**Kick-off: hospital delivery robot**

Porters and nurses lose hours walking medicines and specimens between pharmacy, laboratory and wards. We are to build a mobile robot that carries them under lock. Our buyer is an integrator who sets up one hospital at a time, adds his own devices and repairs on site with hand tools. We'll make 24 a year.

What it must do:

- Carry three medicine trays, 400 × 300 × 100 mm, 20 kg in all, on any level. Spills must not reach the electronics.
- Drive at 1 m/s, and run 7 hours on a charge at a mean 100 W.
- Climb 1 in 12, and cross sharp 8 mm sills both ways, at half speed if need be.
- Turn round within a 750 mm circle, to leave lifts forwards.
- Stay within 550 mm wide, 600 long and 1,250 high, dress included, and 65 kg empty.
- Stop from 1 m/s within 0.5 m, fully loaded, on floors with a friction of only 0.4.
- Notice people all round, and stop if it touches someone ahead or behind. An emergency stop must be in view from every side. ISO 3691-4 applies.
- Let one porter push it away when its battery is dead.
- Use the hospital's docks: 25.6 V nominal supply, charged at 29.2 V and 12 A through two sprung floor contacts 60 mm apart. An infrared beacon marks each dock.
- Give access to the computer without removing outer walls.

It also visits the children's ward, so each robot needs a removable Christmas dress that leaves the detection of people working.

We build special machines in small batches, from sheet, bar and profile. We have no moulding or casting tools, and simple formers are the most we can pay for in time. Two fitters do the assembly, so it should go together from units they can lift.

The designer's answer:

**What the corridor asks of the wheels**

At the limits of the brief the robot weighs 65 + 20 = 85 kg. On 1 in 12 that pulls back with 85 × 9.81 / 12 = 69 N, and rolling at 2% adds 17 N. On 150 mm wheels, each of two drives needs 86 × 0.075 / 2 = 3.2 Nm. Torque is easy. Grip, sills and braking with a high load are the hard cases.

**Turning round in a lift**

Two driven wheels on one axle near the middle let the robot turn on the spot. Its farthest corner, the dressed box, is 335.5 mm from the centre, so it needs a 671 mm circle. An axle 180 mm further back would free the middle for the battery, but the front corner would then swing at √(241² + 415²) = 480 mm, a 960 mm circle. That loses.

Four castors surround the wheels. A low base holds battery and drives, and a box above it holds electronics and load.

**Grip that follows the load**

Six wheels on a rigid plate would leave a driven wheel hanging over any dip. A sprung drive wheel cures that, but its force ignores the payload. Set to 95 N, it would brake the loaded robot with 2 × 95 × 0.4 = 76 N, about 1 m/s², and use all of the 0.5 m.

I choose a bogie on each side. A swing arm carries the drive wheel 85 mm behind its pin and a front castor ahead of it. With the castor trailing, its contact is 60 mm from the pin, so the wheel takes 60/145 = 41% of the pin's load on any floor. I estimate 95 N at each wheel empty and 120 N loaded.

The box pitches about those pins when it brakes. With 20 kg on the top shelf, I estimate its centre of mass 110 mm behind the pins and 374 above them, so the rear castors lift at 9.81 × 110 / 374 = 2.9 m/s². The brakes give 2.3. Pins only 40 mm ahead of the axle would lower the limit to 1.7, and the box would nod at every emergency stop. A damper on each arm slows the motion, and rubber buffers end it at about 5°.

**A wheel that doesn't hang on its gearbox**

Each drive is a bought 150 W brushless motor with a 20:1 planetary gearbox, brake and encoder. It gives 0.4 × 20 × 0.9 = 7.2 Nm against the 3.2 needed. The brake holds 0.32 × 20 / 0.075 = 85 N at the tyre.

For a knock at a sill I allow 600 N, five times the static wheel load. A separate housing with two 6004 bearings takes it. The tyre's middle lies 4 mm outside the outer bearing's, which therefore sees 600 × 24/20 = 720 N, against a static rating near 5 kN. The gearbox shaft only turns a keyed socket in the stainless axle.

Arm, housing and wheel are 6061. The arm turns in polymer bushes on a 20 mm pin pressed into a column between bottom plate and deck. Under each column one dowel sits in a reamed hole and the other in a slot, so the wheels stand straight without a matched hole distance.

**Seeing people, and feeling them**

One scanner at the front would leave the robot blind in reverse. Two 270° safety scanners at opposite corners close the circle. They hang through the box's floor into a 35 mm gap between base and box, which light strips illuminate.

For touch, the whole base cover is the bumper. Its two ABS halves are joined by slotted brackets and slide 6 mm each way on acetal guides, against a safety edge at each end. Stick-on bumpers would need more switches to cover the corners. Pushed fully in, the cover still stands 237 mm ahead, and the loudspeaker 236.5. The sides have no touch switch.

**A locked case that keeps its spills**

The load sits in a closed liner of coated 5052 sheet, bonded and sealed at its corners. Three shelves give at least 151 mm of height for 100 mm trays, and the opening is at least 380 mm wide. The lowest shelf is a pan with a foam-lined hatch, through which computer and boards are reached.

Friction hinges hold the door where it is left. The lock's cam climbs a 15° ramp and draws the door onto its seal. A sensor sees the cam only when the door is shut and locked.

The frame is 20 mm slotted profile. A welded cabinet would be stiffer, but it needs a fixture and gives the integrator no slots for his own devices.

**Current, stopping and a dead battery**

At 25.6 V, 7 hours at 100 W need 27.3 Ah. A 25 Ah pack falls short, so I take lithium iron phosphate of 30 Ah, 768 Wh. It lies low, behind the axle. Two nickel-plated brass pads under the nose meet the dock. A blocking diode keeps them dead elsewhere.

Either stop button or either safety edge cuts drive torque, two contactors in series and the brakes' feed. A spring-return key releases the brakes from a standby battery: 0.8 Ah at 0.6 A is 1.3 hours of pushing.

Cables rise from base to box through one central duct. Motor leads loop near the arms' pins, where they move least.

**Shapes for 24 a year**

Panels, plates and brackets are laser-cut, with plain bends and clinched studs. Columns, arms and drive parts are milled or turned from bar. Base covers are vacuum formed over simple moulds, which asks for 3° of draft and round corners. Head, grips and camera holder are printed in PA12. The dress is cut felt on tape, beard included, with a small bought hat.

**Building and reaching it**

Both bogies are built on the bench, slide onto their pins and then get their drive wheels. The deck closes the base, and the battery slides in from behind. Floor with posts, electronics, rails, side panels and top follow, then rear panel and door. The liner goes in from the front, and the front panel and base covers close it.

Fuse, contactors and safety controller lie behind a rear service panel. The hinge nuts on the post are worse: to reach them the liner's sealant must be cut and the liner drawn out. That keeps the case without openings, but it is no repair for hand tools on site. It stays open: the hinges must be fastened from the doorway, or the buyer must agree to resealing, which he hasn't yet.

**Check against the brief**

- Volume: met; only the formed covers need moulds. The heaviest unit to lift in is the battery, 7.2 kg.
- Size: met, 487 wide, 500 long and 1,110 high over the hat, within 550, 600 and 1,250.
- Turning circle: met, 671 of 750 mm.
- Mass: estimated at 55 kg, to be weighed.
- Trays: met for room, with 406 mm of depth for their 400 mm rims, at least 400 between the shelves' lips for their 388 mm bases, and the height and width above. Strength with 20 kg over sills is to be tested.
- Speed: met, 2,550 / 20 rpm × 0.47 m = 1 m/s.
- Ramp: met for torque, 3.2 of 7.2 Nm. Grip needs a friction of 76/240 = 0.32, to be tested on wet floors.
- Sills: an 8 mm step tilts an arm about 4° of its 5°; to be tested. From rest, the two front castors, with some 250 N on them, need 250 × 0.78 = 195 N of push, and grip at 0.4 gives 96 N. So it needs a run-up. Whether half speed is enough is to be worked out; if not, the castors must grow. Half speed is a strength limit too. At 1 m/s I expect the box's floor to yield at the scanner windows. A sill taken too fast would then tilt the scanners, so strength is missed there and the floor must be stiffened; how much is to be worked out, and it adds weight.
- Stopping: 240 N × 0.4 on 75 kg gives 1.3 m/s² and 0.39 m; to be tested. That leaves 0.11 s for controller and brakes to act, and their delay must be added up.
- Running time: 7.7 hours by calculation, to be tested. A battery worn below 700/768 = 91% misses the 7, so it must be replaced by then or start larger.
- People: all-round view and touch at both ends are provided; ISO 3691-4 is to be assessed. At 1.3 m/s² the bumper's 6 mm absorb a stop only from 0.12 m/s. The force of a faster touch is to be worked out, and travel or approach speed set by it.
- Emergency stop in view: met, bare and dressed. A full-size hat and a basket at the top's front edge would hide most of both buttons from a narrow angle ahead. So there is no basket, and a hat of half the size sits on the head, between the buttons: it reaches 79 mm to the side, and they stand at 190.
- Pushing when dead: to be tested. The key frees the brakes while it is held, but the drag of gearboxes and motors isn't known.
- Spills: to be tested.
- Dock: met for contact spacing, 60 mm, and current, 12 A on a 15 A fuse. The blocking diode takes some of the 29.2 V, so a full charge is to be tested, as is docking by the infrared receiver in the front cover.
- Computer access: met, through the hatch's 348 × 360 mm opening, which lies above all its screws.
- Dress: met for the scanners, for touch and for the upper camera; the tape must be tried on the paint. The hem ends at the box's lower edge, above the scanners' gap, and the brows lie flush with the lower camera's rim. A soft costume beard would stand 20 mm ahead of the bumper. This one is flat felt, let into the coat's front and not laid on it, and ends 235 mm ahead. The placket below it ends at 237, level with the pushed-in cover. A full-size hat would stand before one end of the upper camera, and a basket would hide the view down from the other. The small hat, 97 mm across, begins 16 mm behind the camera's front.

One more weakness is that a push of about 70 N at the top edge from behind lifts the empty robot's rear castors. That is the price of pins that also leave grip on the wheels. A harder push could topple it. That is a miss: fixed feet under the nose must catch the tilt ahead of the castors' contact. Their clearance over sills, at the foot of ramps and beside the dock's contacts, and the push they withstand, are to be worked out and tested.

The model below has neither the feet nor the stiffer floor yet. Both hold up every robot's release.

design.py (build123d, millimetres) builds the pieces and their assembly, and ends with product, the parts list, where each made piece names the folder of its shop programs. Its other words: bodies: what moves as one, the first standing still; joins: how the copies of a body hold; joints: a tree, each at 0 in the pose drawn; after: joints that move first; holds_by: the pair that keeps a setting, or hand, or load; stops: copies that meet at the end of a range; loops: pins that close a linkage; couples: gears, screws, belts and cables; rolls: how it runs on the floor; cables: drawn only; order: each copy with the way it comes from, and how far; show: about six seconds of the product at work; along: threaded on before the wire is fixed; bends: pressed aside as the other moves; in_place: wound, tied or threaded where it sits; carries: the load of its use; yearly: how many are made in a year; spec: the ratings, loads, sizes and flows of such a product; drives: what moves each axis; tools: tool points with their payload; unit: two parts of one bought reducer or screw; tolerances: datums, sizes and fits that matter, by piece. Part 1 of 4:

FILE: design.py
"""Hospital delivery robot: a lockable white box on a two-wheel base. It travels toward -y; its left is +x."""

from math import atan2, cos, degrees, radians, sin, sqrt, tan

from build123d import *


def both(x, y):
    return [(x, y), (-x, y)]


def four(x, y):
    return both(x, y) + both(x, -y)


# ---------------------------------------------------------------- sizes
# Threads and stock
PITCH = {3: 0.5, 4: 0.7, 5: 0.8, 6: 1.0, 8: 1.25}
CLEAR = {3: 3.4, 4: 4.5, 5: 5.5, 6: 6.6, 8: 9.0}
LASER_BAND = 0.25  # a laser-cut clearance hole may be so much larger
SKIN, BRACKET_T = 1.5, 2  # panels; brackets. Inside bend radius is one thickness
PROFILE, SLOT, SLOT_LIP, SLOT_ROOM, SLOT_DEPTH, PROFILE_BORE = 20, 6, 1.8, 11, 6, 4.2  # 20 series
CLINCH_HOLE, STANDOFF_D, INSERT_D, INSERT_L = 5.4, 7.1, 5, 8  # M4 clinch nut, clinch standoff, heat-set insert
WASHER_D, WASHER_T = 12, 1.6  # DIN 7349 M4, which bridges a profile's slot; its nut gets 1 Nm
PANEL_HOLE, PANEL_KEY = 22.3, (3.2, 24.1)  # IEC 60947-5-1 cut-out for 22 mm buttons and lamps; its key notch, wide and overall

# Base covers. The two halves float fore and aft as one shell, which is the bumper
BASE_Z, BASE_TOP, BASE_HALF, BASE_R, BASE_EDGE, BASE_WALL, DRAFT = 20, 160, 243, 64, 7, 3, 3
BASE_OPENING, BASE_OPENING_R, BASE_SEAM = 214, 25, 0.5
BASE_TAIL = 14  # the rear half is so much longer, and stands out beyond the door's hinges by more than the bumper's travel
COVER_Z, COVER_TOP, COVER_HALF, COVER_R, COVER_EDGE, COVER_WALL, COVER_SLOPE = 161, 170, 231, 52, 6, 2, 35
COVER_SCREWS, COVER_SEAT_D, COVER_SEAT_DEPTH, COVER_PLAY = four(60, 150), 9, 0.3, 3
DOCK_X, DOCK_Z, DOCK_D, DOCK_L = 163, 140, 16, 22
BRACKET_Y, BRACKET_W, BRACKET_H, BRACKET_FOOT, BRACKET_WINDOW = 86, 204, 100, 27, (144, 64)
BRACKET_SCREW_Z = (55, 115)
GUIDE_X, GUIDE_D, GUIDE_T, GUIDE_NECK, GUIDE_WASHER_T, GUIDE_PLAY, BUMPER_TRAVEL = 222, 16, 2, 8, 1.5, 0.3, 6
GUIDE_H = GUIDE_T + BRACKET_T + GUIDE_PLAY

# Chassis
BOTTOM_Z, BOTTOM_T, DECK_Z, DECK_T = 23, 5, 150, 6
BOTTOM_TOP, DECK_TOP = BOTTOM_Z + BOTTOM_T, DECK_Z + DECK_T
COLUMN_H = DECK_Z - BOTTOM_TOP
BOTTOM_HALF, TONGUE_HALF, WAIST_HALF, WING_Y = 232, 103, 157, (70, 102)
DECK_HALF, DECK_R, WHEEL_NOTCH = 221, 50, (165, 52)
REAR_COLUMN, REAR_COLUMN_Y, CASTOR_X, CASTOR_Y = (20, 30), 86, 170, 170
REAR_CASTORS, FRONT_CASTORS = both(CASTOR_X, CASTOR_Y + BASE_TAIL), both(CASTOR_X, -CASTOR_Y)
CASTORS = REAR_CASTORS + FRONT_CASTORS
CASTOR_H, CASTOR_D, CASTOR_W, CASTOR_TRAIL, CASTOR_PLATE, CASTOR_PLATE_T, CASTOR_HOLE = 100, 75, 22, 25, 60, 3, 23
CASTOR_HOLES, RISER_TOP_HOLES = four(CASTOR_HOLE, CASTOR_HOLE), [(0, CASTOR_HOLE), (0, -CASTOR_HOLE)]
RISER_H, RISER_BORE = DECK_Z - CASTOR_H, 25
BOX_COLUMNS, BOX_COLUMN_D, BOX_COLUMN_TAP, M6_TAP = four(125, 135), 30, 18, 14
DUCT_AT, DUCT_D, DUCT_SPIGOT, DUCT_BORE = (0, -60), 60, 54, 48

# Wheel drive, measured outward from the gearbox's flange
WHEEL_D, WHEEL_W, TRACK, RATIO = 150, 40, 380, 20
AXLE_Z, FLANGE_X = WHEEL_D / 2, 134
GEAR_SQUARE, GEAR_PILOT, GEAR_PCD, GEAR_SHAFT, GEAR_SHAFT_L = 60, 50, 70, 14, 35  # 60 frame gearbox face
GEAR_L, MOTOR_D, MOTOR_L, BRAKE_D, BRAKE_L, ENCODER_D, ENCODER_L, ROTOR_SHAFT = 60, 68, 40, 58, 20, 46, 11, 8
GEAR_HOLES = four(GEAR_PCD / 2 / sqrt(2), GEAR_PCD / 2 / sqrt(2))
PILOT_RELIEF, PILOT_RELIEF_DEPTH = 50.5, 3.5  # the gearbox is centred by its shaft in the axle, so the two sets of bearings are in line
BEARING_BORE, BEARING_D, BEARING_W, BEARING_RING, BEARING_GAP = 20, 42, 12, 27, 8  # 6004-2RS
BEARING_PAIR = 2 * BEARING_W + BEARING_GAP
HOUSING_D, HOUSING_L, HOUSING_FLANGE, HOUSING_FLANGE_T, HOUSING_SPIGOT, HOUSING_LIP = 52, 41, 82, 6, 10, 36
CIRCLIP_GROOVE, CIRCLIP_SLOT, CIRCLIP_T = 44.5, 1.85, 1.75  # DIN 472 42
SLEEVE_D, SLEEVE_L, SEAL_W = 25, 11, 6  # shaft seal 25 x 42 x 6
RIM_D, RIM_BORE, WEB_T, HUB_D, HUB_L, HUB_BORE, WHEEL_HOLE = 130, 120, 7, 34, 19, 16, 16
WHEEL_SEAT = BEARING_PAIR + SLEEVE_L
AXLE_L, SOCKET_D, SOCKET_L, SOCKET_DEPTH, AXLE_TAP = WHEEL_SEAT + HUB_L - 0.5, 26, 22, 33, 16
KEY_W, KEY_L, KEY_SEAT, KEY_WAY = 5, 14, 3, 2.3  # DIN 6885 A 5 x 5
KEY_Z, SOCKET_KEY_Z, SHAFT_PLAY = WHEEL_SEAT + 9, -13, 0.02

# Bogie: each swing arm rocks between its drive wheel and a front castor, and shares any load between them
ARM_T, ARM_PIVOT, PIVOT_Z, SWING = 26, 85, 65, 5
ARM_X, PIVOT = FLANGE_X + ARM_T / 2, (-ARM_PIVOT, PIVOT_Z - AXLE_Z)
SHOE, SHOE_T = (72, 64), 8
ARM_NOSE, ARM_THROAT, ARM_KEEL, ARM_HEEL, ARM_TAIL, ARM_TOP = -CASTOR_Y - SHOE[1] / 2, -132, (-94, -38), (60, -32), 42, 51  # from the axle
ARM_SOLE = CASTOR_H + SHOE_T - AXLE_Z
ARM_WINDOWS, ARM_FILLET, SEAT_LEAD = [(36, (-58, 24)), (20, (-106, 30))], 10, 0.4
NOSE_SCREWS, NOSE_TAP = (-CASTOR_Y - CASTOR_HOLE, -CASTOR_Y + CASTOR_HOLE), ARM_TOP - ARM_SOLE
BUSH_D, BUSH_L, BUSH_FLANGE, BUSH_FLANGE_T, END_PLAY = 23, 11.5, 30, 1.5, 0.1  # ISO 3547 flanged bush
PIVOT_W, PIVOT_T, PIN_Z = 30, 40, PIVOT_Z - BOTTOM_TOP
PIVOT_X = FLANGE_X - BUSH_FLANGE_T - END_PLAY - PIVOT_W / 2
PIVOT_HOLES, DOWELS, DOWEL_D, DOWEL_L, DOWEL_OUT, DOWEL_DEPTH = [(6, -12), (-6, 12)], [(8, 13), (-8, -13)], 5, 12, 5, 9
DOWEL_SLOT, DOWEL_SLOT_BAND, DOWEL_LINE = (6, 5.04), 0.02, degrees(atan2(DOWELS[0][1], DOWELS[0][0]))  # the slot points at the other dowel
PIN_D, PIN_PLAY, PIN_PRESS, PIN_HEAD, PIN_HEAD_T, PIN_WASHER_T = 20, 0.05, 0.04, 26, 3, 2
PIN_L = PIVOT_W + ARM_T + 2 * (BUSH_FLANGE_T + END_PLAY)
BUFFER_D, BUFFER_H, BUFFER_REACH = 20, 15, 100
DAMPER_FOOT, DAMPER_L, DAMPER_LEAN, DAMPER_STROKE = (48, 52), 100, 28, 25  # y and z of its eye on the arm; it leans back to the rear column
DAMPER_HEAD = (DAMPER_FOOT[0] + DAMPER_L * sin(radians(DAMPER_LEAN)), DAMPER_FOOT[1] + DAMPER_L * cos(radians(DAMPER_LEAN)))
DAMPER_D, DAMPER_TUBE, PISTON, DAMPER_ROD, DAMPER_EYE_T, DAMPER_SPACER = 15, (12, 68), (35, 41), 6, 6, 5.5  # tube and piston: from the lower eye
SHOULDER_D, SHOULDER_L, SHOULDER_THREAD = 8, 12, 11  # ISO 7379
ARM_DAMPER, COLUMN_DAMPER = (DAMPER_FOOT[0], DAMPER_FOOT[1] - AXLE_Z), (DAMPER_HEAD[0] - REAR_COLUMN_Y, DAMPER_HEAD[1] - BOTTOM_TOP)

# Battery and front bay
BATTERY, BATTERY_Y, BAY_PLAY, BAY_H = (200, 160, 119), 142, 0.5, 60
BAY_STUDS, BATTERY_SOCKET, BATTERY_HANDLE = four(80, 55), (82, 12, 26), (90, 18, 12)
FOAM, FOAM_FITTED, FOAM_Z = (100, 20, 3), 2, 50
LID_Y = BATTERY_Y + BATTERY[1] / 2 + FOAM_FITTED
BUMPER_RAIL_Y = LID_Y - BASE_TAIL
RAIL_W, RAIL_FOOT, RAIL_SCREWS, LID_H, BUMPER_H = 200, 22, both(80, 15), 85, 45
EDGE, EDGE_Z = (100, 25, 26.4), 56  # safety edges; they press 0.3 into the covers and centre them
DRIVER, DRIVERS, DRIVER_SCREWS = (80, 70, 32), both(50, -140), both(44, 0)
CHARGE_PADS, PAD_D, PAD_T, PAD_STEM, INSULATOR_D, INSULATOR_T, INSULATOR_NECK = both(30, -192), 34, 3, 27, 40, 3, 12
CAP_D, CAP_T, PAD_NUT_H, LUG_T, LUG_REACH, LUG_H = 22, 4, 5.2, 1, 10, 14
GUARD, GUARD_AT, GUARD_SCREWS = (30, 24, 18), (74, -192), both(20, 0)
JUNCTION, JUNCTION_AT, JUNCTION_SCREWS = (34, 26, 18), (-75, -192), both(22, 0)
BRAKE_BOX, BRAKE_BOX_AT, BRAKE_BOX_SCREWS = (26, 34, 18), (-82, -72), [(0, -22), (0, 22)]
BRAKE_INLETS, BRAKE_OUTLETS, BRAKE_SOCKET = both(6, 8), both(6, -8), (9, 12, 3)
STANDBY, STANDBY_AT, STANDBY_SCREWS = (110, 50, 32), (0, -72), both(60, 0)
FUSE_BOX, FUSE_BOXES, FUSE_BOX_SCREWS = (30, 48, 20), both(120, 180), [(0, -12), (0, 12)]
LANE_X, LANE_BEND_X, LANE_TIES = 111, 116, (60, 116)

# Box
BOX_W, BOX_Z, BOX_TOP, TOP_T, SIDE_LIP, SEAM = 480, 205, 857, 3, 10, 0.5
POST_AT, LIP_PLAY = 222, 0.5
FRAME = POST_AT + PROFILE / 2
BOX_L, FRAME_TOP, PANEL_W = 2 * (FRAME + SKIN), BOX_TOP - TOP_T, BOX_W - 2 * (SIDE_LIP + SEAM)
SIDE_L = BOX_L + 2 * LIP_PLAY
SIDE_FLANGE, FLANGE_STUD_X, FLANGE_STUD_Y = (400, 22), 228, (-150, 0, 150)
FLANGE_RELIEF = (2, 4.5)
FLOOR_Z, FLOOR_T = 212, 5
FLOOR_TOP, BOX_COLUMN_H = FLOOR_Z + FLOOR_T, FLOOR_Z - DECK_TOP
DUCT_H = BOX_COLUMN_H - 0.2
RAIL_L, RAIL_HOLE, RAIL_TAP, POST_COUNTERBORE, RAIL_COUNTERBORE = 2 * POST_AT - PROFILE, 150, 15, 9, 8
CROSS_RAIL_Z, SIDE_RAIL_Z = (318, FRAME_TOP - PROFILE / 2), (344, 504, 664)
SHELF_L, SHELF_DROP, SHELF_SIDE, SHELF_LIP, SHELF_T, LOWER_SHELF_T = 406, 14, 24, 20, 2, 3
SHIM_L, SHIM_T = 416, 1
LINER_T, LINER_Z, LINER_TOP, ROOF_LIP, JAMB_T, JAMB_W = 1, SIDE_RAIL_Z[0] - SHELF_DROP, 826, 12, 2, 12
BEAD, STOP_BEAD = 2 * SHELF_T, 1.5  # sealant in the liner's corners, and round the door stop
SHELF_W, SHELF_Y = RAIL_L - 2 * (SHIM_T + LINER_T), RAIL_L / 2 - JAMB_T - SHELF_L / 2
LINER_W, LINER_FRONT = SHELF_W + 2 * LINER_T, SHELF_Y - SHELF_L / 2 - LINER_T
HATCH, HATCH_T, HATCH_OPENING, HATCH_SCREWS = (374, 384), 3, (348, 360), four(181, 120)  # passes through the door
GASKET_T, GASKET_FITTED = 4, 3
TOTE, TOTE_GUIDES, TOTE_GUIDE_H = (300, 400, 100), four(151, 130), 5  # ISO 3394 module
LOOM_X, LOOM_CLAMP, LOOM_LIFT, LOOM_CLAMP_Z, TOP_CLAMP_Y = -139, (72, 14, 12), 8, 140, -120
CORNER_SCREWS, TOP_SCREWS = both(POST_AT, 837), both(74, CROSS_RAIL_Z[1])
LOW_SCREWS, THIN_HEAD = [(x, CROSS_RAIL_Z[0]) for x, _ in TOP_SCREWS], (8, 0.9)  # the front panel's lower screws lie under the felt
GRIP_Z, GRIP, GRIP_R, GRIP_PROUD, GRIP_DEPTH, GRIP_WALL = 722, (138, 48), 4, 1.5, 22, 3
GRIP_FLANGE, GRIP_STUDS, GRIP_PLAY = (146, 76), four(45, 31), 0.5
SPEAKER_AT, SPEAKER_D, SPEAKER_PROUD, SPEAKER_THREAD = (-177, 276), 44, 3, 36
EYE_Z, EYE_WINDOW, EYE_R, EYE_POCKET, EYE_TILT = 815.5, (100, 40), 9, (92, 33), 40
EYE_SINK, HOLDER_DEPTH, HOLDER_SILL = 13.5, 35, (4.5, 2)  # the camera stays behind the bumper over all its travel
EYE_CAMERA, EYE_SCREWS, HOLDER_SCREW_X, HOLDER_EAR_T = (90, 25), both(22.5, 0), 60, 3
EYE_SOCKET, EYE_PLUG_WAY = (-4, -8), (15, 8.8)  # a USB-C plug's body is 12.35 x 6.5
STRIP, STRIP_AT = (400, 16, 7), 221

# Rear face, as seen from behind. Hinges, door stop, grip and rear panel have their nuts or screws inside the box
OPENING, DOOR_Z, DOOR_GAP, DOOR_DEPTH = (422, 494), 581, 2, 17
SEAL_BULB, SEAL_LEG = (8, 5.5), 2  # the bulb is squeezed by 1 on the jamb
HINGE_X, HINGE_OUT, HINGE_Z, HINGE_LEAF, HINGE_T, HINGE_H, DOOR_OPEN = 210, 6.5, (431, 731), 23.5, 5, 40, 110
HINGE_HOLE, HINGE_ROWS, FRAME_STUD_L, DOOR_STUD_L = 16, (-12, 12), 30, 12
RIB_L, RIB_W, RIB_H, RIB_T, RIB_STUDS = 408, 56, 15, 3, [(-185, 0), (20, 0)]
LOCK_X, LOCK_Z, LOCK_D, LOCK_FLATS, LOCK_DEPTH, LOCK_L = -168, 620, 19, 16, 23, 25.6  # M19 cam lock in its double-D hole
CAM_L, CAM_W, CAM_T, CAM_FLAG, CAM_SQUARE, DOOR_GRIP_X = 38, 16, 3, 20, 7, -80
STOP_X, STOP_Y, STOP_T, STOP_EDGE, STOP_RAMP, STOP_SCREWS = (-9, 41), (-60, 26), 4, 2, 15, [(0, -48), (0, 18)]  # from the post, at the lock's height
MAGNET_AT, MAGNET_D, STRIKER_T = (29, -50), 12, 1
SENSOR, SENSOR_SCREWS, SENSOR_GAP, SENSOR_SET = (22, 20, 16), [(0, -6), (0, 6)], 1.5, 1.5  # its slots set the gap, by so much each way
SENSOR_FACE = POST_AT + LOCK_X - CAM_L - SENSOR_GAP
POST_SCREWS = both(POST_AT, 232) + both(POST_AT, DOOR_Z)
REAR_SCREWS = CORNER_SCREWS + POST_SCREWS
INDICATORS, ISOLATOR_AT, ISOLATOR_BODY = both(180, 285), (165, 245), (50, 44, 45)
CUP, CUP_R, CUP_DEPTH, CUP_WALL, CUP_EARS, CUP_STUDS = (56, 42), 5, 25, 3, (88, 14), both(38, 0)  # the isolator's knob lies below the panel's face
SERVICE, SERVICE_WINDOW, SERVICE_Z, SERVICE_SCREWS = (256, 98), (216, 78), 263, four(118, 30)
VENT, VENT_PITCH, VENT_COUNT = (4, 56), 10, 19

# Top and head
HEAD_Y, HEAD_W, HEAD_H, HEAD_ROOF, HEAD_SLOPE, HEAD_R, HEAD_WALL = -20, 250, 130, 132, 50, 10, 3
HEAD_L = HEAD_ROOF + HEAD_H / tan(radians(HEAD_SLOPE))
FACE_SCREWS = both(114, 13) + both(114, 117)
HEAD_SCREWS = both(114, 40) + both(114, 170)
BAR, BAR_Z, BAR_OUT = (180, 32, 30), 102, 5
BAR_SCREWS, BAR_BRACKET, BAR_FOOT_SCREWS = both(40, 0), (110, 36, 116), both(35, 22)
START_AT, START_D, START_THREAD = (-70, 48), 40, 30
SCREEN, SCREEN_WINDOW, VESA = (178, 112, 18), (156, 90), four(37.5, 37.5)  # VESA 75
SCREEN_SINK = HEAD_WALL + 0.3 + SCREEN[2]
SCREEN_HEEL = HEAD_L - SCREEN_SINK / sin(radians(HEAD_SLOPE))
SCREEN_FOOT, SCREEN_FOOT_SCREWS, SCREEN_PLATE = (56, 60), both(14, -44), (96, 94)
AERIAL_AT, AERIAL_D, AERIAL_H, AERIAL_THREAD = (-166, 198), 26, 165, 12
STOP_BUTTONS_AT, RELEASE_AT, BUTTON_DEPTH = both(190, -25), (-172, 125), 30
TOP_GROMMET_AT, TOP_GROMMET = (0, 75), 30

# Electronics on the floor of the box
FLOOR_GROMMETS, FLOOR_GROMMET = [(-185, -95), (185, 95)], 26
COMPUTER, COMPUTER_AT, COMPUTER_SCREWS, PORT_PITCH = (180, 90, 52), (0, -152), four(97, 15), 28
WIRELESS, WIRELESS_AT, WIRELESS_SCREWS = (60, 100, 26), (140, 25), [(0, -56), (0, 56)]
FAN, FAN_AT, FAN_SCREWS = (80, 25), (165, -80), four(35.75, 35.75)  # 80 mm fan; it draws air through the service panel and blows it out under the box
OUTLET, OUTLET_PITCH, OUTLET_COUNT = (7, 60), 12, 6
DIN_Y, DIN_L, DIN_SCREWS, GEAR_H = 150, 220, both(80, 0), 62  # EN 60715 rail, 35 x 7.5
FUSE_X, CONTACTOR_X, RETURN_X, RELAY_X, TERMINAL_Y = -96, (-62, -15), 16, 58, 22
BOARD_T, BOARD_R, BOARD_LIFT, BOARD_INSET, PLUG_H = 1.6, 3, 8, 5, 9
POWER_BOARD, POWER_AT = (130, 80), (20, 55)
POWER_PLUGS = {"battery": (50, 26), "relay": (48, 4), "base": (48, -7), "computer": (48, -18), "fan": (-52, -25), "control": (-52, -16), "wireless": (-52, 0), "screen": (-52, 18)}
CONTROL_BOARD, CONTROL_AT = (80, 110), (-135, 15)
CONTROL_PLUGS = {"supply": (28, 36), "drivers": (28, -14), "computer": (28, -36), "start": (2, -46), "speaker": (-18, -46),
                 "front lights": (-29, -22), "rear lights": (-29, 22), "right lamp": (-18, 46), "left lamp": (2, 46), "dock": (20, 46)}

# The scanners hang through the floor into the lit gap
SCANNER_AT, SCANNER, SCANNER_BODY, SCANNER_SCREWS = (-180, -172), (60, 86), 50, both(25.5, 0)
SCANNER_PLATE, SCANNER_PLATE_T, SCANNER_PLATE_SCREWS = (-31, 49), 3, [(41, -20), (-20, 41), (41, 41)]
SCANNER_LIFT, SCANNER_LEAD, SCANNER_LEAD_HOLE, SCANNER_PLAY = 40, (0, 12), 18, 3

# Christmas dress
FELT, HEM_TOP, WRAP_TOP, WRAP_END, HEM_SEAM, PLACKET_W = 1.5, 335, 690, 228, (-133, -126), 80
EYES, FELT_EYE, BROWS, BROW, BROW_SLANT = both(56, 761), (15, 32), both(72, 798), (64, 7), 20
BEARD_Z, BEARD_ROOM, PLACKET_TOP = 620, 1.02, 505  # the coat's cut-out is so many times the beard's size; the placket ends below it
HAT_AT, BRIM_D, BRIM_BORE, BRIM_H = (30, 60), 97, 80, 22  # on the head's roof, behind the camera's front and clear of the start button
HAT_ROWS = [(0, 0, 39), (23, 2.5, 36), (47.5, 5.5, 31.5), (81.5, 5, 22), (106.5, 5, 14.5), (119, 1.5, 8), (123, -2, 3.5)]  # height, lean, radius
BOBBLE_AT, BOBBLE_D = (-21, -3, 101.5), 26
GARLAND_AT, GARLAND_R, GARLAND_WIRE, BULB, BULB_STALK, BULBS = (5.25, 0, 58), 29.25, 1, (3, 6), 8, 5  # evenly spaced

ON = (Align.CENTER, Align.CENTER, Align.MIN)
UNDER = (Align.CENTER, Align.CENTER, Align.MAX)
CUT = Mode.SUBTRACT
FLIP = Rot(180, 0, 0)


# ---------------------------------------------------------------- features
def rod(d, z0, z1, at=((0, 0),), mode=Mode.ADD):
    with Locations(*[(x, y, z0) for x, y in at]):
        Cylinder(d / 2, z1 - z0, align=ON, mode=mode)


def block(x0, x1, y0, y1, z0, z1, mode=Mode.ADD):
    with Locations((x0, y0, z0)):
        Box(x1 - x0, y1 - y0, z1 - z0, align=Align.MIN, mode=mode)


def slab(w, l, r, z0, z1, at=((0, 0),), mode=Mode.ADD):
    with BuildSketch(Plane.XY.offset(z0)) as outline:
        with Locations(*at):
            RectangleRounded(w, l, r)
    extrude(outline.sketch, amount=z1 - z0, mode=mode)


def drill(d, depth, places):
    """Holes that go down from each place."""
    with Locations(*places):
        Cylinder(d / 2, depth, align=UNDER, mode=CUT)


def tap(d, depth, places):
    """Blind threads, drilled three pitches deeper."""
    drill(d, depth, places)
    drill(d - PITCH[d], depth + 3 * PITCH[d], places)


def countersink(d, places):
    """Seats for ISO 10642 heads."""
    with Locations(*places):
        Cone(d / 2, 1.12 * d, 0.62 * d, align=UNDER, mode=CUT)


def circles(d, at):
    with Locations(*at):
        Circle(d / 2, mode=CUT)


def drawn(plane, points):
    with BuildSketch(plane) as section:
        Polygon(*points, align=None)
    return section.sketch


def spin(points, mode=Mode.ADD):
    """A turned body from its (radius, z) outline."""
    revolve(drawn(Plane.XZ, points), Axis.Z, mode=mode)


def bent(plane, line, t):
    """The section of a sheet that lies to the left of line, with a bend at each corner."""
    points = [Vector(p) for p in line]
    normals = [Vector(a.Y - b.Y, b.X - a.X).normalized() for a, b in zip(points, points[1:])]
    inside = [p + (m + n) * (t / (1 + m.dot(n))) for p, m, n in zip(points, normals[:1] + normals, normals + normals[-1:])]
    with BuildSketch(plane) as section:
        Polygon(*points, *inside[::-1], align=None)
        for outer, inner in zip(points[1:-1], inside[1:-1]):
            fillet(section.vertices().sort_by_distance(outer)[0], 2 * t)
            fillet(section.vertices().sort_by_distance(inner)[0], t)
    return section.sketch


def angle(w, foot, leg):
    extrude(bent(Plane.YZ, [(0, leg), (0, 0), (foot, 0)], BRACKET_T), amount=w / 2, both=True)


def tray(w, l, side, front, back, t=SKIN):
    """A sheet with its edges folded up; back = 0 leaves that edge flat."""
    run = l - 2 * t * (2 if back else 1)
    across = [(-w / 2, side), (-w / 2, 0), (w / 2, 0), (w / 2, side)]
    along = [(-l / 2, front), (-l / 2, 0), (l / 2, 0)] + ([(l / 2, back)] if back else [])
    extrude(bent(Plane.XZ.offset(l / 2 - 2 * t), across, t), amount=run, dir=(0, 1, 0))
    extrude(bent(Plane.YZ, along, t), amount=w / 2 - 2 * t, both=True)


def at(x, y, z, way=(0, 0, 1)):
    """A place whose z axis points that way."""
    return Plane((x, y, z), z_dir=way).location


def on(frame, points, z=0):
    return [frame * Pos(x, y, z) for x, y in points]


def level(z, points):
    return on(Pos(), points, z)


def flipped(places):
    return [place * FLIP for place in places]


def lifted(places, z):
    return [place * Pos(0, 0, z) for place in places]


def behind(places, t):
    """The same places on the far side of a wall t thick."""
    return flipped(lifted(places, -t))


def around(centres, offsets):
    return [(x + u, y + v) for x, y in centres for u, v in offsets]


def opposite(points):
    """The points, and the same turned half round."""
    return points + [(-x, -y) for x, y in points]


def board_holes(size):
    return four(size[0] / 2 - BOARD_INSET, size[1] / 2 - BOARD_INSET)


def base_wall(x, z, turn=0):
    """A place on the outside of the base cover's sloping wall."""
    return Rot(0, 0, turn) * Pos(0, -BASE_HALF, BASE_Z) * Rot(90 - DRAFT, 0, 0) * Pos(x, (z - BASE_Z) / cos(radians(DRAFT)))


def tub(half, radius, height, slope, edge, tail=0):
    """A square body with sloping sides and a rounded top edge; tail lengthens it toward +y, or toward -y if negative."""
    inset = height * tan(radians(slope))
    with BuildPart() as body:
        for z, less in ((0, 0), (height, inset)):
            with BuildSketch(Plane.XY.offset(z)):
                with Locations((0, tail / 2)):
                    RectangleRounded(2 * (half - less), 2 * (half - less) + abs(tail), radius - less)
        loft(ruled=True)
        fillet(body.edges().group_by(Axis.Z)[-1], edge)
    return body.part


def profile_section():
    """20 x 20 with four 6 mm slots."""
    face, floor = PROFILE / 2, PROFILE / 2 - SLOT_DEPTH
    web = 1.1
    half = [(face, SLOT / 2), (face - SLOT_LIP, SLOT / 2), (face - SLOT_LIP, SLOT_ROOM / 2), (SLOT_ROOM / 2 + web, SLOT_ROOM / 2), (floor, floor - web)]
    with BuildSketch() as section:
        RectangleRounded(PROFILE, PROFILE, 1.5)
        with PolarLocations(0, 4):
            Polygon(*half, *[(x, -y) for x, y in half[::-1]], align=None, mode=CUT)
        Circle(PROFILE_BORE / 2, mode=CUT)
    return section.sketch


# Hole patterns that two pieces share
HEAD_DOWELS = both(PIVOT_X, -ARM_PIVOT)
PIVOT_SCREWS, FOOT_DOWELS = around(HEAD_DOWELS, PIVOT_HOLES), around(HEAD_DOWELS, DOWELS)
DOWEL_HOLES, DOWEL_SLOTS = FOOT_DOWELS[::2], FOOT_DOWELS[1::2]
REAR_COLUMNS, POSTS, GUIDES = both(FLANGE_X + REAR_COLUMN[0] / 2, REAR_COLUMN_Y), four(POST_AT, POST_AT), four(GUIDE_X, BRACKET_Y)
BUFFERS = both(ARM_X, BUFFER_REACH - ARM_PIVOT) + both(ARM_X, -BUFFER_REACH - ARM_PIVOT)
SHOE_THREADS, SHOE_HOLES = ([(side * CASTOR_HOLE, y) for _, y in RISER_TOP_HOLES] for side in (1, -1))
LID_SCREWS, FUSE_BOX_FIXINGS = around([(0, LID_Y)], RAIL_SCREWS), around(FUSE_BOXES, FUSE_BOX_SCREWS)
BOTTOM_SCREWS = (around(DRIVERS, DRIVER_SCREWS) + [(x, BASE_TAIL - y) for x, y in LID_SCREWS] + around([GUARD_AT], GUARD_SCREWS)
                 + around([JUNCTION_AT], JUNCTION_SCREWS) + around([STANDBY_AT], STANDBY_SCREWS) + around([BRAKE_BOX_AT], BRAKE_BOX_SCREWS))
DIN_FIXINGS, FAN_FIXINGS = around([(0, DIN_Y)], DIN_SCREWS), around([FAN_AT], FAN_SCREWS)
SCANNER_FIXINGS = opposite(around([SCANNER_AT], SCANNER_PLATE_SCREWS))
BOARD_SPACERS = around([POWER_AT], board_holes(POWER_BOARD)) + around([CONTROL_AT], board_holes(CONTROL_BOARD))
UNIT_SCREWS = around([COMPUTER_AT], COMPUTER_SCREWS) + around([WIRELESS_AT], WIRELESS_SCREWS)
HEAD_FIXINGS = around([(0, HEAD_Y)], HEAD_SCREWS)
BAR_BRACKET_Y = HEAD_Y - BAR_OUT + BAR[2]
HEAD_BRACKET_SCREWS = around([(0, BAR_BRACKET_Y)], BAR_FOOT_SCREWS) + around([(0, HEAD_Y + SCREEN_HEEL)], SCREEN_FOOT_SCREWS)
POST_STUD_Z = [z + row for z in HINGE_Z for row in HINGE_ROWS]
LEAF_STUDS, HINGE_STUDS = ([(x, z) for z in POST_STUD_Z] for x in (HINGE_X - HINGE_HOLE, POST_AT))
REAR_STUDS = [(-POST_AT, z) for z in POST_STUD_Z[1::2]]
FLANGE_STUDS = [p for y in FLANGE_STUD_Y for p in both(FLANGE_STUD_X, y)]
SERVICE_FIXINGS = around([(0, SERVICE_Z)], SERVICE_SCREWS)
RIBS = [(0, z - DOOR_Z) for z in HINGE_Z]
STOP_Z = (LOCK_Z + STOP_Y[0], LOCK_Z + STOP_Y[1])
SIDE_STANDOFFS = [p for z in SIDE_RAIL_Z for p in both(RAIL_HOLE, z)]
SLOPE = Pos(0, (HEAD_ROOF + HEAD_L) / 2, HEAD_H / 2) * Rot(-HEAD_SLOPE, 0, 0)  # middle of the head's back
EYE_AIM = Pos(0, 0, -EYE_SINK) * Rot(EYE_TILT, 0, 0)  # middle of the front camera


# ---------------------------------------------------------------- chassis
def dowel_slots():
    with BuildSketch() as slots:
        with Locations(*DOWEL_SLOTS):
            SlotOverall(*DOWEL_SLOT, rotation=DOWEL_LINE)
    return slots.sketch


def make_bottom_plate():
    """Under each pivot column a reamed hole takes one dowel and places the column; a slot takes the other and sets its direction."""
    with BuildPart() as plate:
        with BuildSketch() as outline:
            with Locations((0, BASE_TAIL / 2)):
                Rectangle(2 * TONGUE_HALF, 2 * BOTTOM_HALF + BASE_TAIL)
            with Locations((0, -ARM_PIVOT)):
                Rectangle(2 * FLANGE_X, PIVOT_T + 14)
            Rectangle(2 * WAIST_HALF, 2 * WING_Y[1])
            with GridLocations(0, sum(WING_Y), 1, 2):
                Rectangle(2 * BOTTOM_HALF, WING_Y[1] - WING_Y[0])
            fillet(outline.vertices(), 4)
            circles(CLEAR[6], PIVOT_SCREWS)
            circles(CLEAR[5], REAR_COLUMNS)
            circles(CLEAR[4], around([(0, BATTERY_Y)], BAY_STUDS))
            circles(INSULATOR_NECK + 0.2, CHARGE_PADS)
            circles(4, BOTTOM_SCREWS + LID_SCREWS + GUIDES)
            circles(DOWEL_D, DOWEL_HOLES)
        extrude(amount=BOTTOM_T)
        extrude(dowel_slots(), amount=BOTTOM_T, mode=CUT)
    return plate.part


def make_deck():
    notch_x, notch_y = WHEEL_NOTCH
    riser_screws = around(REAR_CASTORS, RISER_TOP_HOLES)
    with BuildPart() as deck:
        with BuildSketch():
            with Locations((0, BASE_TAIL / 2)):
                RectangleRounded(2 * DECK_HALF, 2 * DECK_HALF + BASE_TAIL, DECK_R)
            with Locations(*both(DECK_HALF, 0)):
                RectangleRounded(2 * (DECK_HALF - notch_x), 2 * notch_y, 8, mode=CUT)
            circles(CLEAR[8], BOX_COLUMNS)
            circles(CLEAR[6], PIVOT_SCREWS + riser_screws)
            circles(CLEAR[5], REAR_COLUMNS)
            circles(6, BUFFERS)
            circles(4, COVER_SCREWS + FUSE_BOX_FIXINGS)
            circles(DOWEL_D, HEAD_DOWELS)
            circles(DUCT_SPIGOT + 0.3, [DUCT_AT])
        extrude(amount=DECK_T)
        countersink(6, level(DECK_T, riser_screws))
    return deck.part


def make_pivot_column():
    """Two dowels in its foot set the wheel straight; the one in its head locates the deck."""
    with BuildPart() as column:
        Box(PIVOT_W, PIVOT_T, COLUMN_H, align=ON)
        drill(PIN_D, PIVOT_W, [at(-PIVOT_W / 2, 0, PIN_Z, (-1, 0, 0))])
        chamfer(column.edges().filter_by(GeomType.CIRCLE).sort_by(Axis.X)[0], SEAT_LEAD)
        tap(6, M6_TAP, level(COLUMN_H, PIVOT_HOLES) + flipped(level(0, PIVOT_HOLES)))
        drill(DOWEL_D, DOWEL_DEPTH, [Pos(0, 0, COLUMN_H)] + flipped(level(0, DOWELS)))
    return column.part


def make_rear_column():
    """The damper's head is screwed to its inner face; the thread goes through, so one column serves both sides."""
    with BuildPart() as column:
        Box(*REAR_COLUMN, COLUMN_H, align=ON)
        tap(5, RAIL_TAP, [Pos(0, 0, COLUMN_H), FLIP])
        drill(6, REAR_COLUMN[0], [at(REAR_COLUMN[0] / 2, *COLUMN_DAMPER, (1, 0, 0))])
    return column.part


def make_castor_riser():
    with BuildPart() as riser:
        Box(CASTOR_PLATE, CASTOR_PLATE, RISER_H, align=ON)
        rod(RISER_BORE, 0, RISER_H, mode=CUT)
        tap(6, M6_TAP, flipped(level(0, CASTOR_HOLES)) + level(RISER_H, RISER_TOP_HOLES))
    return riser.part


def make_castor_shoe():
    """The castor's two inner screws pass through it into the swing arm."""
    with BuildPart() as shoe:
        slab(*SHOE, 5, 0, SHOE_T)
        rod(CLEAR[6], 0, SHOE_T, SHOE_HOLES, CUT)
        rod(6, 0, SHOE_T, SHOE_THREADS, CUT)
    return shoe.part


def make_box_column():
    r, h = BOX_COLUMN_D / 2, BOX_COLUMN_H
    with BuildPart() as column:
        spin([(0, 0), (r - 0.5, 0), (r, 0.5), (r, h - 0.5), (r - 0.5, h), (0, h)])
        tap(8, BOX_COLUMN_TAP, [Pos(0, 0, h), FLIP])
    return column.part


def make_cable_duct():
    """Its spigots line the holes in deck and floor."""
    r, s, b, h = DUCT_D / 2, DUCT_SPIGOT / 2, DUCT_BORE / 2, DUCT_H
    low, high = -DECK_T, h + FLOOR_T
    with BuildPart() as duct:
        spin([(b + 1, low), (s - 0.5, low), (s, low + 0.5), (s, 0), (r, 0), (r, h), (s, h), (s, high - 0.5), (s - 0.5, high), (b + 1, high), (b, high - 1), (b, low + 1)])
    return duct.part

def make_battery_bay():
    with BuildPart() as bay:
        tray(BATTERY[0] + 2 * (SKIN + BAY_PLAY), BATTERY[1] + 2 * SKIN, BAY_H, BAY_H, 0)
        block(-BATTERY[0], BATTERY[0], BATTERY[1] / 2 - BAY_PLAY, BATTERY[1], 0, BAY_H, CUT)
        rod(4, 0, SKIN, BAY_STUDS, CUT)
    return bay.part


def end_rail(height):
    with BuildPart() as rail:
        angle(RAIL_W, RAIL_FOOT, height)
        rod(CLEAR[4], 0, BRACKET_T, RAIL_SCREWS, CUT)
    return rail.part


def make_battery_lid():
    return end_rail(LID_H)


def make_bumper_rail():
    return end_rail(BUMPER_H)


def make_battery_pad():
    with BuildPart() as pad:
        slab(FOAM[0], FOAM[1], 5, 0, FOAM[2])
    return pad.part


def make_charge_pad():
    with BuildPart() as pad:
        spin([(0, -PAD_T), (PAD_D / 2 - 1.5, -PAD_T), (PAD_D / 2, 1.5 - PAD_T), (PAD_D / 2, 0), (3, 0), (3, PAD_STEM - 0.6), (2.4, PAD_STEM), (0, PAD_STEM)])
    return pad.part


def make_pad_insulator():
    r, n, top = INSULATOR_D / 2, INSULATOR_NECK / 2, BOTTOM_T - 0.3
    with BuildPart() as insulator:
        spin([(0, -INSULATOR_T), (r, -INSULATOR_T), (r, 0), (n, 0), (n, top - 0.5), (n - 0.5, top), (0, top)])
        rod(CLEAR[6], -INSULATOR_T, top, mode=CUT)
    return insulator.part


def make_pad_cap():
    return ring(CLEAR[6], CAP_D, CAP_T)


def make_scanner_plate():
    near, far = SCANNER_PLATE
    with BuildPart() as plate:
        slab(far - near, far - near, 8, 0, SCANNER_PLATE_T, [((near + far) / 2, (near + far) / 2)])
        rod(CLEAR[3], 0, SCANNER_PLATE_T, SCANNER_PLATE_SCREWS + SCANNER_SCREWS, CUT)
        rod(SCANNER_LEAD_HOLE, 0, SCANNER_PLATE_T, [SCANNER_LEAD], CUT)
    return plate.part


# ---------------------------------------------------------------- wheel drive
def ring(bore, d, h, edge=0.3):
    b, r = bore / 2, d / 2
    with BuildPart() as part:
        spin([(b + edge, 0), (r - edge, 0), (r, edge), (r, h - edge), (r - edge, h), (b + edge, h), (b, h - edge), (b, edge)])
    return part.part


def arm_outline():
    """Both faces are alike, so one arm serves both sides."""
    with BuildSketch() as outline:
        Polygon((ARM_NOSE, ARM_SOLE), (ARM_THROAT, ARM_SOLE), ARM_KEEL, ARM_HEEL, (ARM_TAIL, ARM_TOP), (ARM_NOSE, ARM_TOP), align=None)
        fillet(outline.vertices().filter_by_position(Axis.X, ARM_THROAT - 1, ARM_KEEL[0] + 1), ARM_FILLET)
        fillet(outline.vertices().filter_by(lambda v: not ARM_NOSE + 1 < v.X < ARM_TAIL - 1), 3)
    return outline.sketch


def make_swing_arm():
    with BuildPart() as arm:
        extrude(arm_outline(), amount=ARM_T)
        rod(GEAR_PILOT, 0, ARM_T, mode=CUT)
        drill(PILOT_RELIEF, PILOT_RELIEF_DEPTH, [Pos(0, 0, ARM_T), FLIP])
        rod(BUSH_D, 0, ARM_T, [PIVOT], CUT)
        for d, centre in ARM_WINDOWS:
            rod(d, 0, ARM_T, [centre], CUT)
        rod(CLEAR[5], 0, ARM_T, GEAR_HOLES, CUT)
        rod(6, 0, ARM_T, [ARM_DAMPER], CUT)
        drill(6, NOSE_TAP, [at(x, ARM_SOLE, ARM_T / 2, (0, -1, 0)) for x in NOSE_SCREWS])
        mouths = (arm.faces().sort_by(Axis.Z)[k].edges().filter_by(GeomType.CIRCLE) for k in (0, -1))
        chamfer([edge for edges in mouths for edge in edges if round(2 * edge.radius, 2) in (PILOT_RELIEF, BUSH_D)], SEAT_LEAD)
    return arm.part


def make_pivot_pin():
    """It is pressed into its column; with the washer and the damper's screw off, the whole drive slides out of the side."""
    seat, journal, head = (PIN_D + PIN_PRESS) / 2, (PIN_D - PIN_PLAY) / 2, PIN_HEAD / 2
    with BuildPart() as pin:
        spin([(0, -PIN_HEAD_T), (head, -PIN_HEAD_T), (head, 0), (seat, 0), (seat, PIVOT_W - 2), (journal, PIVOT_W - 1), (journal, PIN_L - 0.8), (journal - 0.8, PIN_L), (0, PIN_L)])
        tap(6, AXLE_TAP, [Pos(0, 0, PIN_L)])
    return pin.part


def make_bearing_housing():
    pilot, flange, body, seat, lip = (GEAR_PILOT - 0.03) / 2, HOUSING_FLANGE / 2, HOUSING_D / 2, BEARING_D / 2, HOUSING_LIP / 2
    with BuildPart() as housing:
        spin([(lip, -HOUSING_SPIGOT), (pilot - 0.5, -HOUSING_SPIGOT), (pilot, 0.5 - HOUSING_SPIGOT), (pilot, 0), (flange, 0), (flange, HOUSING_FLANGE_T),
              (body, HOUSING_FLANGE_T), (body, HOUSING_L - 0.5), (body - 0.5, HOUSING_L), (seat + 0.5, HOUSING_L), (seat, HOUSING_L - 1), (seat, 0), (lip, 0)])
        rod(CIRCLIP_GROOVE, BEARING_PAIR, BEARING_PAIR + CIRCLIP_SLOT, mode=CUT)
        rod(CLEAR[5], 0, HOUSING_FLANGE_T, GEAR_HOLES, CUT)
    return housing.part


def key_outline(z, length, lift):
    with BuildSketch(Plane.YZ.offset(lift)) as outline:
        with Locations((0, z)):
            SlotOverall(length, KEY_W, rotation=90)
    return outline.sketch


def make_axle():
    socket, seat, hub, step = SOCKET_D / 2, BEARING_BORE / 2, (HUB_BORE - 0.02) / 2, WHEEL_SEAT - 0.5
    with BuildPart() as axle:
        spin([(GEAR_SHAFT / 2 + 0.5, -SOCKET_L), (socket - 0.5, -SOCKET_L), (socket, 0.5 - SOCKET_L), (socket, 0), (seat, 0), (seat, step - 0.8), (seat - 0.5, step),
              (hub, step), (hub, AXLE_L - 0.5), (hub - 0.5, AXLE_L), (0, AXLE_L), (0, SOCKET_DEPTH - SOCKET_L), (GEAR_SHAFT / 2, SOCKET_DEPTH - SOCKET_L), (GEAR_SHAFT / 2, 0.5 - SOCKET_L)])
        tap(6, AXLE_TAP, [Pos(0, 0, AXLE_L)])
        extrude(key_outline(KEY_Z, KEY_L, HUB_BORE / 2 - KEY_SEAT), amount=KEY_W, mode=CUT)
        extrude(key_outline(SOCKET_KEY_Z - KEY_L / 2, 2 * KEY_L + 2, 0), amount=SOCKET_D, mode=CUT)
    return axle.part


def make_inner_spacer():
    return ring(BEARING_BORE + 0.1, SLEEVE_D, BEARING_GAP)


def make_outer_spacer():
    return ring(HOUSING_LIP, BEARING_D - 0.1, BEARING_GAP)


def make_seal_sleeve():
    return ring(BEARING_BORE + 0.05, SLEEVE_D, SLEEVE_L, 0.5)


def make_wheel():
    rim, dish, hub, bore, lip = RIM_D / 2, RIM_BORE / 2, HUB_D / 2, HUB_BORE / 2, WEB_T - WHEEL_W
    with BuildPart() as wheel:
        spin([(bore + 0.5, 0), (dish - 3, 0), (dish, -3), (dish, lip), (rim - 0.5, lip), (rim, lip + 0.5), (rim, WEB_T - 0.5), (rim - 0.5, WEB_T),
              (hub, WEB_T), (hub, HUB_L - 1), (hub - 1, HUB_L), (bore, HUB_L), (bore, 0.5)])
        block(0, bore + KEY_WAY, -KEY_W / 2, KEY_W / 2, 0, HUB_L, CUT)
        rod(WHEEL_HOLE, 0, WEB_T, GEAR_HOLES, CUT)  # a key reaches the housing's screws through these
    return wheel.part


# ---------------------------------------------------------------- base covers
BASE_ROOM = (BASE_HALF - BASE_WALL, BASE_R - BASE_WALL, BASE_TOP - BASE_Z - BASE_WALL, DRAFT, BASE_EDGE - BASE_WALL)
COVER_RIM = COVER_WALL / cos(radians(COVER_SLOPE))
COVER_ROOM = (COVER_HALF - COVER_RIM, COVER_R - COVER_RIM, COVER_TOP - COVER_Z - COVER_WALL, COVER_SLOPE, COVER_EDGE - COVER_WALL)
BASE_SCREWS = [base_wall(turn / 90 * -BRACKET_Y, z, turn) for turn in (90, -90) for z in BRACKET_SCREW_Z]
DOCK_SENSOR = base_wall(DOCK_X, DOCK_Z)


def base_half(tail, sensor):
    height, down = BASE_TOP - BASE_Z, Pos(0, 0, -BASE_Z)
    with BuildPart() as cover:
        add(tub(BASE_HALF, BASE_R, height, DRAFT, BASE_EDGE, tail))
        add(tub(*BASE_ROOM, tail), mode=CUT)
        slab(2 * BASE_OPENING, 2 * BASE_OPENING, BASE_OPENING_R, 0, height, mode=CUT)
        block(-BASE_HALF - 1, BASE_HALF + 1, -BASE_SEAM / 2, BASE_HALF + BASE_TAIL + 1, 0, height, CUT)
        drill(CLEAR[4], 2 * BASE_WALL, [down * place * Pos(0, 0, 1) for place in BASE_SCREWS])
        if sensor:
            drill(DOCK_D + 0.2, 2 * BASE_WALL, [down * DOCK_SENSOR * Pos(0, 0, 1)])
    return cover.part


def make_front_base_cover():
    return base_half(BASE_TAIL, sensor=True)


def make_rear_base_cover():
    return base_half(-BASE_TAIL, sensor=False)


def make_deck_cover():
    height = COVER_TOP - COVER_Z
    with BuildPart() as cover:
        add(tub(COVER_HALF, COVER_R, height, COVER_SLOPE, COVER_EDGE))
        add(tub(*COVER_ROOM), mode=CUT)
        rod(BOX_COLUMN_D + COVER_PLAY, 0, height, BOX_COLUMNS, CUT)
        rod(DUCT_D + COVER_PLAY, 0, height, [DUCT_AT], CUT)
        rod(CLEAR[4], 0, height, COVER_SCREWS, CUT)
        drill(COVER_SEAT_D, COVER_SEAT_DEPTH, level(height, COVER_SCREWS))
    return cover.part


BRACKET_Z = BOTTOM_TOP + GUIDE_T
BRACKET_SEAT = Pos(0, BASE_WALL - BASE_HALF, BRACKET_Z)


def make_cover_bracket():
    """It joins the two base covers and slides on two guides; its slots end the bumper's travel."""
    lean = [(z - BASE_Z) * tan(radians(DRAFT)) for z in (BRACKET_Z, BRACKET_Z + BRACKET_H)]
    wall = BRACKET_SEAT.inverse() * base_wall(0, sum(BRACKET_SCREW_Z) / 2)
    with BuildPart() as bracket:
        extrude(bent(Plane.YZ, [(lean[1], BRACKET_H), (lean[0], 0), (BRACKET_FOOT, 0)], BRACKET_T), amount=BRACKET_W / 2, both=True)
        with BuildSketch():
            with Locations(*both(BRACKET_Y, BASE_HALF - BASE_WALL - GUIDE_X)):
                SlotOverall(GUIDE_NECK + 2 * BUMPER_TRAVEL, GUIDE_NECK + 2 * GUIDE_PLAY)
        extrude(amount=BRACKET_T, mode=CUT)
        with BuildSketch(Plane(wall)):
            RectangleRounded(*BRACKET_WINDOW, 10)
        extrude(amount=-2 * BASE_WALL, mode=CUT)
        drill(CLINCH_HOLE, 2 * BASE_WALL, [BRACKET_SEAT.inverse() * base_wall(x, z) for z in BRACKET_SCREW_Z for x in (-BRACKET_Y, BRACKET_Y)])
    return bracket.part


def make_cover_guide():
    r, n = GUIDE_D / 2, GUIDE_NECK / 2
    with BuildPart() as guide:
        spin([(0, 0), (r, 0), (r, GUIDE_T), (n, GUIDE_T), (n, GUIDE_H - 0.3), (n - 0.3, GUIDE_H), (0, GUIDE_H)])
        rod(CLEAR[4], 0, GUIDE_H, mode=CUT)
    return guide.part


# ---------------------------------------------------------------- box
def make_floor():
    with BuildPart() as floor:
        with BuildSketch():
            RectangleRounded(2 * FRAME - 1, 2 * FRAME - 1, 3)
            circles(CLEAR[8], BOX_COLUMNS)
            circles(CLEAR[5], POSTS)
            circles(4, UNIT_SCREWS + DIN_FIXINGS + FAN_FIXINGS)
            with Locations(FAN_AT), GridLocations(OUTLET_PITCH, 0, OUTLET_COUNT, 1):
                SlotOverall(OUTLET[1], OUTLET[0], rotation=90, mode=CUT)
            circles(3, BOARD_SPACERS + SCANNER_FIXINGS)
            with Locations(*opposite([SCANNER_AT])):
                RectangleRounded(SCANNER[0] + SCANNER_PLAY, SCANNER[0] + SCANNER_PLAY, 7, mode=CUT)
            circles(FLOOR_GROMMET, FLOOR_GROMMETS)
            circles(DUCT_SPIGOT + 0.3, [DUCT_AT])
        extrude(amount=FLOOR_T)
    return floor.part


def make_post():
    sides = [at(0, -PROFILE / 2, z - FLOOR_TOP, (0, -1, 0)) for z in SIDE_RAIL_Z]
    crosses = [at(PROFILE / 2, 0, z - FLOOR_TOP, (1, 0, 0)) for z in CROSS_RAIL_Z]
    with BuildPart() as post:
        extrude(profile_section(), amount=FRAME_TOP - FLOOR_TOP)
        drill(CLEAR[5], PROFILE, sides + crosses)
        drill(POST_COUNTERBORE, SLOT_DEPTH, sides + crosses + behind(crosses, PROFILE))  # the heads bear on the core
        drill(CLEAR[4], PROFILE, [at(0, -PROFILE / 2, z - FLOOR_TOP, (0, -1, 0)) for z in POST_STUD_Z])
        drill(5, RAIL_TAP, [FLIP])
    return post.part


def make_rail():
    with BuildPart() as rail:
        extrude(profile_section(), amount=RAIL_L / 2, both=True)
        holes = [at(PROFILE / 2, 0, z, (1, 0, 0)) for z in (-RAIL_HOLE, RAIL_HOLE)]
        drill(CLEAR[4], PROFILE, holes)
        drill(RAIL_COUNTERBORE, SLOT_DEPTH, holes)  # the side panels' standoffs bear on the core
        drill(5, RAIL_TAP, [Pos(0, 0, RAIL_L / 2), Pos(0, 0, -RAIL_L / 2) * FLIP])
    return rail.part


def shelf_tray(t):
    """The liner's walls and the jamb are bonded to its four edges."""
    tray(SHELF_W, SHELF_L, SHELF_SIDE, SHELF_LIP, SHELF_LIP, t)
    drill(CLEAR[4], SHELF_W, [at(SHELF_W / 2, y - SHELF_Y, SHELF_DROP, (1, 0, 0)) for y in (-RAIL_HOLE, RAIL_HOLE)])


def make_shelf():
    with BuildPart() as shelf:
        shelf_tray(SHELF_T)
    return shelf.part


def make_lower_shelf():
    """A sealed pan over the electronics; computer and boards are reached through its hatch."""
    with BuildPart() as shelf:
        shelf_tray(LOWER_SHELF_T)
        slab(*HATCH_OPENING, 8, 0, LOWER_SHELF_T, mode=CUT)
        rod(CLINCH_HOLE, 0, LOWER_SHELF_T, HATCH_SCREWS, CUT)
    return shelf.part


def hatch_plate(t):
    with BuildPart() as plate:
        slab(*HATCH, 8, 0, t)
        rod(CLEAR[4], 0, t, HATCH_SCREWS, CUT)
    return plate.part


def make_hatch():
    return hatch_plate(HATCH_T)


def make_hatch_gasket():
    """It lines the whole hatch, and so keeps the heat from the tray as well."""
    return hatch_plate(GASKET_T)


def make_shelf_shim():
    """It is pushed in from the front, between liner and rail."""
    with BuildPart() as shim:
        with BuildSketch():
            RectangleRounded(SHIM_L, PROFILE, 2)
            with Locations(*both(RAIL_HOLE, 0)):
                SlotOverall(12, CLEAR[6], mode=CUT)
        extrude(amount=SHIM_T)
    return shim.part


def liner_outline(width, middle=0):
    with Locations((middle, (LINER_Z + LINER_TOP) / 2)):
        Rectangle(width, LINER_TOP - LINER_Z)


def side_liner():
    """With shelves, roof, jamb and front wall it makes one closed case, which slides into the frame from the front."""
    with BuildSketch() as outline:
        liner_outline(SHELF_L, SHELF_Y)
        circles(CLEAR[5], SIDE_STANDOFFS)
    extrude(outline.sketch, amount=LINER_T)


def make_right_liner():
    with BuildPart() as liner:
        side_liner()
    return liner.part


def make_left_liner():
    """Its rear edge is notched for door stop and lock sensor."""
    stop, reach = RAIL_L / 2 - STOP_T - STOP_BEAD, SENSOR[1] / 2 + STOP_BEAD
    with BuildPart() as liner:
        side_liner()
        block(stop, RAIL_L / 2, STOP_Z[0] - STOP_BEAD, STOP_Z[1] + STOP_BEAD, 0, LINER_T, CUT)
        block(stop - SENSOR[2], RAIL_L / 2, LOCK_Z - reach, LOCK_Z + reach, 0, LINER_T, CUT)
    return liner.part


def make_front_liner():
    """The loom runs up its outside."""
    with BuildPart() as liner:
        with BuildSketch():
            liner_outline(LINER_W)
        extrude(amount=-LINER_T)
    return liner.part


def make_liner_roof():
    with BuildPart() as roof:
        tray(SHELF_W, SHELF_L, ROOF_LIP, ROOF_LIP, ROOF_LIP, LINER_T)
        with Locations(*four(SHELF_W / 2, SHELF_L / 2)):
            Box(2 * BEAD, 2 * BEAD, ROOF_LIP, align=ON, mode=CUT)
    return roof.part


def make_door_jamb():
    """The door's seal presses on it. The door stop fills the gap in its side, flush with its face."""
    sill, lintel = LINER_Z + SHELF_LIP, LINER_TOP - ROOF_LIP
    with BuildPart() as jamb:
        with BuildSketch():
            liner_outline(LINER_W)
            with Locations((0, (sill + lintel) / 2)):
                RectangleRounded(LINER_W - 2 * JAMB_W, lintel - sill, 4, mode=CUT)
        extrude(amount=-JAMB_T)
        block(-LINER_W, 0, STOP_Z[0] - STOP_BEAD, STOP_Z[1] + STOP_BEAD, -JAMB_T, 0, CUT)
    return jamb.part


def grip_window(z0, z1, centre):
    slab(GRIP[0] + GRIP_PLAY, GRIP[1] + GRIP_PLAY, GRIP_R, z0, z1, [centre], CUT)
    rod(4, z0, z1, around([centre], GRIP_STUDS), CUT)


def panel_outline(width):
    with Locations((0, (BOX_Z + FRAME_TOP) / 2)):
        RectangleRounded(width, FRAME_TOP - BOX_Z, 1)


def make_front_panel():
    with BuildPart() as panel:
        with BuildSketch():
            panel_outline(PANEL_W)
            with Locations((0, EYE_Z)):
                RectangleRounded(*EYE_WINDOW, EYE_R, mode=CUT)
            circles(SPEAKER_THREAD + 0.3, [SPEAKER_AT])
            circles(CLEAR[4], CORNER_SCREWS + TOP_SCREWS + POST_SCREWS + LOW_SCREWS)
        extrude(amount=-SKIN)
    return panel.part


def make_rear_panel():
    with BuildPart() as panel:
        with BuildSketch():
            panel_outline(PANEL_W)
            with Locations((0, DOOR_Z)):
                RectangleRounded(*OPENING, 2, mode=CUT)
            with Locations((0, SERVICE_Z)):
                RectangleRounded(*SERVICE_WINDOW, 4, mode=CUT)
            circles(PANEL_HOLE, INDICATORS)
            with Locations(ISOLATOR_AT):
                RectangleRounded(*CUP, CUP_R, mode=CUT)
            circles(CLEAR[4], REAR_SCREWS + HINGE_STUDS)
            circles(CLINCH_HOLE, SERVICE_FIXINGS)
            circles(4, REAR_STUDS + around([ISOLATOR_AT], CUP_STUDS))
        extrude(amount=-SKIN)
    return panel.part


def make_isolator_cup():
    """Its ears go on two studs inside the rear panel."""
    with BuildPart() as cup:
        slab(CUP[0] + 2 * CUP_WALL, CUP[1] + 2 * CUP_WALL, CUP_R + CUP_WALL, -CUP_DEPTH, -SKIN)
        slab(*CUP_EARS, 4, -SKIN - CUP_WALL, -SKIN)
        slab(*CUP, CUP_R, CUP_WALL - CUP_DEPTH, 0, mode=CUT)
        rod(PANEL_HOLE, -CUP_DEPTH, 0, mode=CUT)
        block(-PANEL_KEY[0] / 2, PANEL_KEY[0] / 2, 0, PANEL_KEY[1] - PANEL_HOLE / 2, -CUP_DEPTH, 0, CUT)
        rod(CLEAR[4], -CUP_DEPTH, 0, CUP_STUDS, CUT)
    return cup.part


def make_service_panel():
    """Fuse, contactors and safety controller lie behind it; its slots are the fan's inlet."""
    with BuildPart() as panel:
        with BuildSketch():
            RectangleRounded(*SERVICE, 4)
            with GridLocations(VENT_PITCH, 0, VENT_COUNT, 1):
                SlotOverall(VENT[1], VENT[0], rotation=90, mode=CUT)
            circles(CLEAR[4], SERVICE_SCREWS)
        extrude(amount=SKIN)
    return panel.part
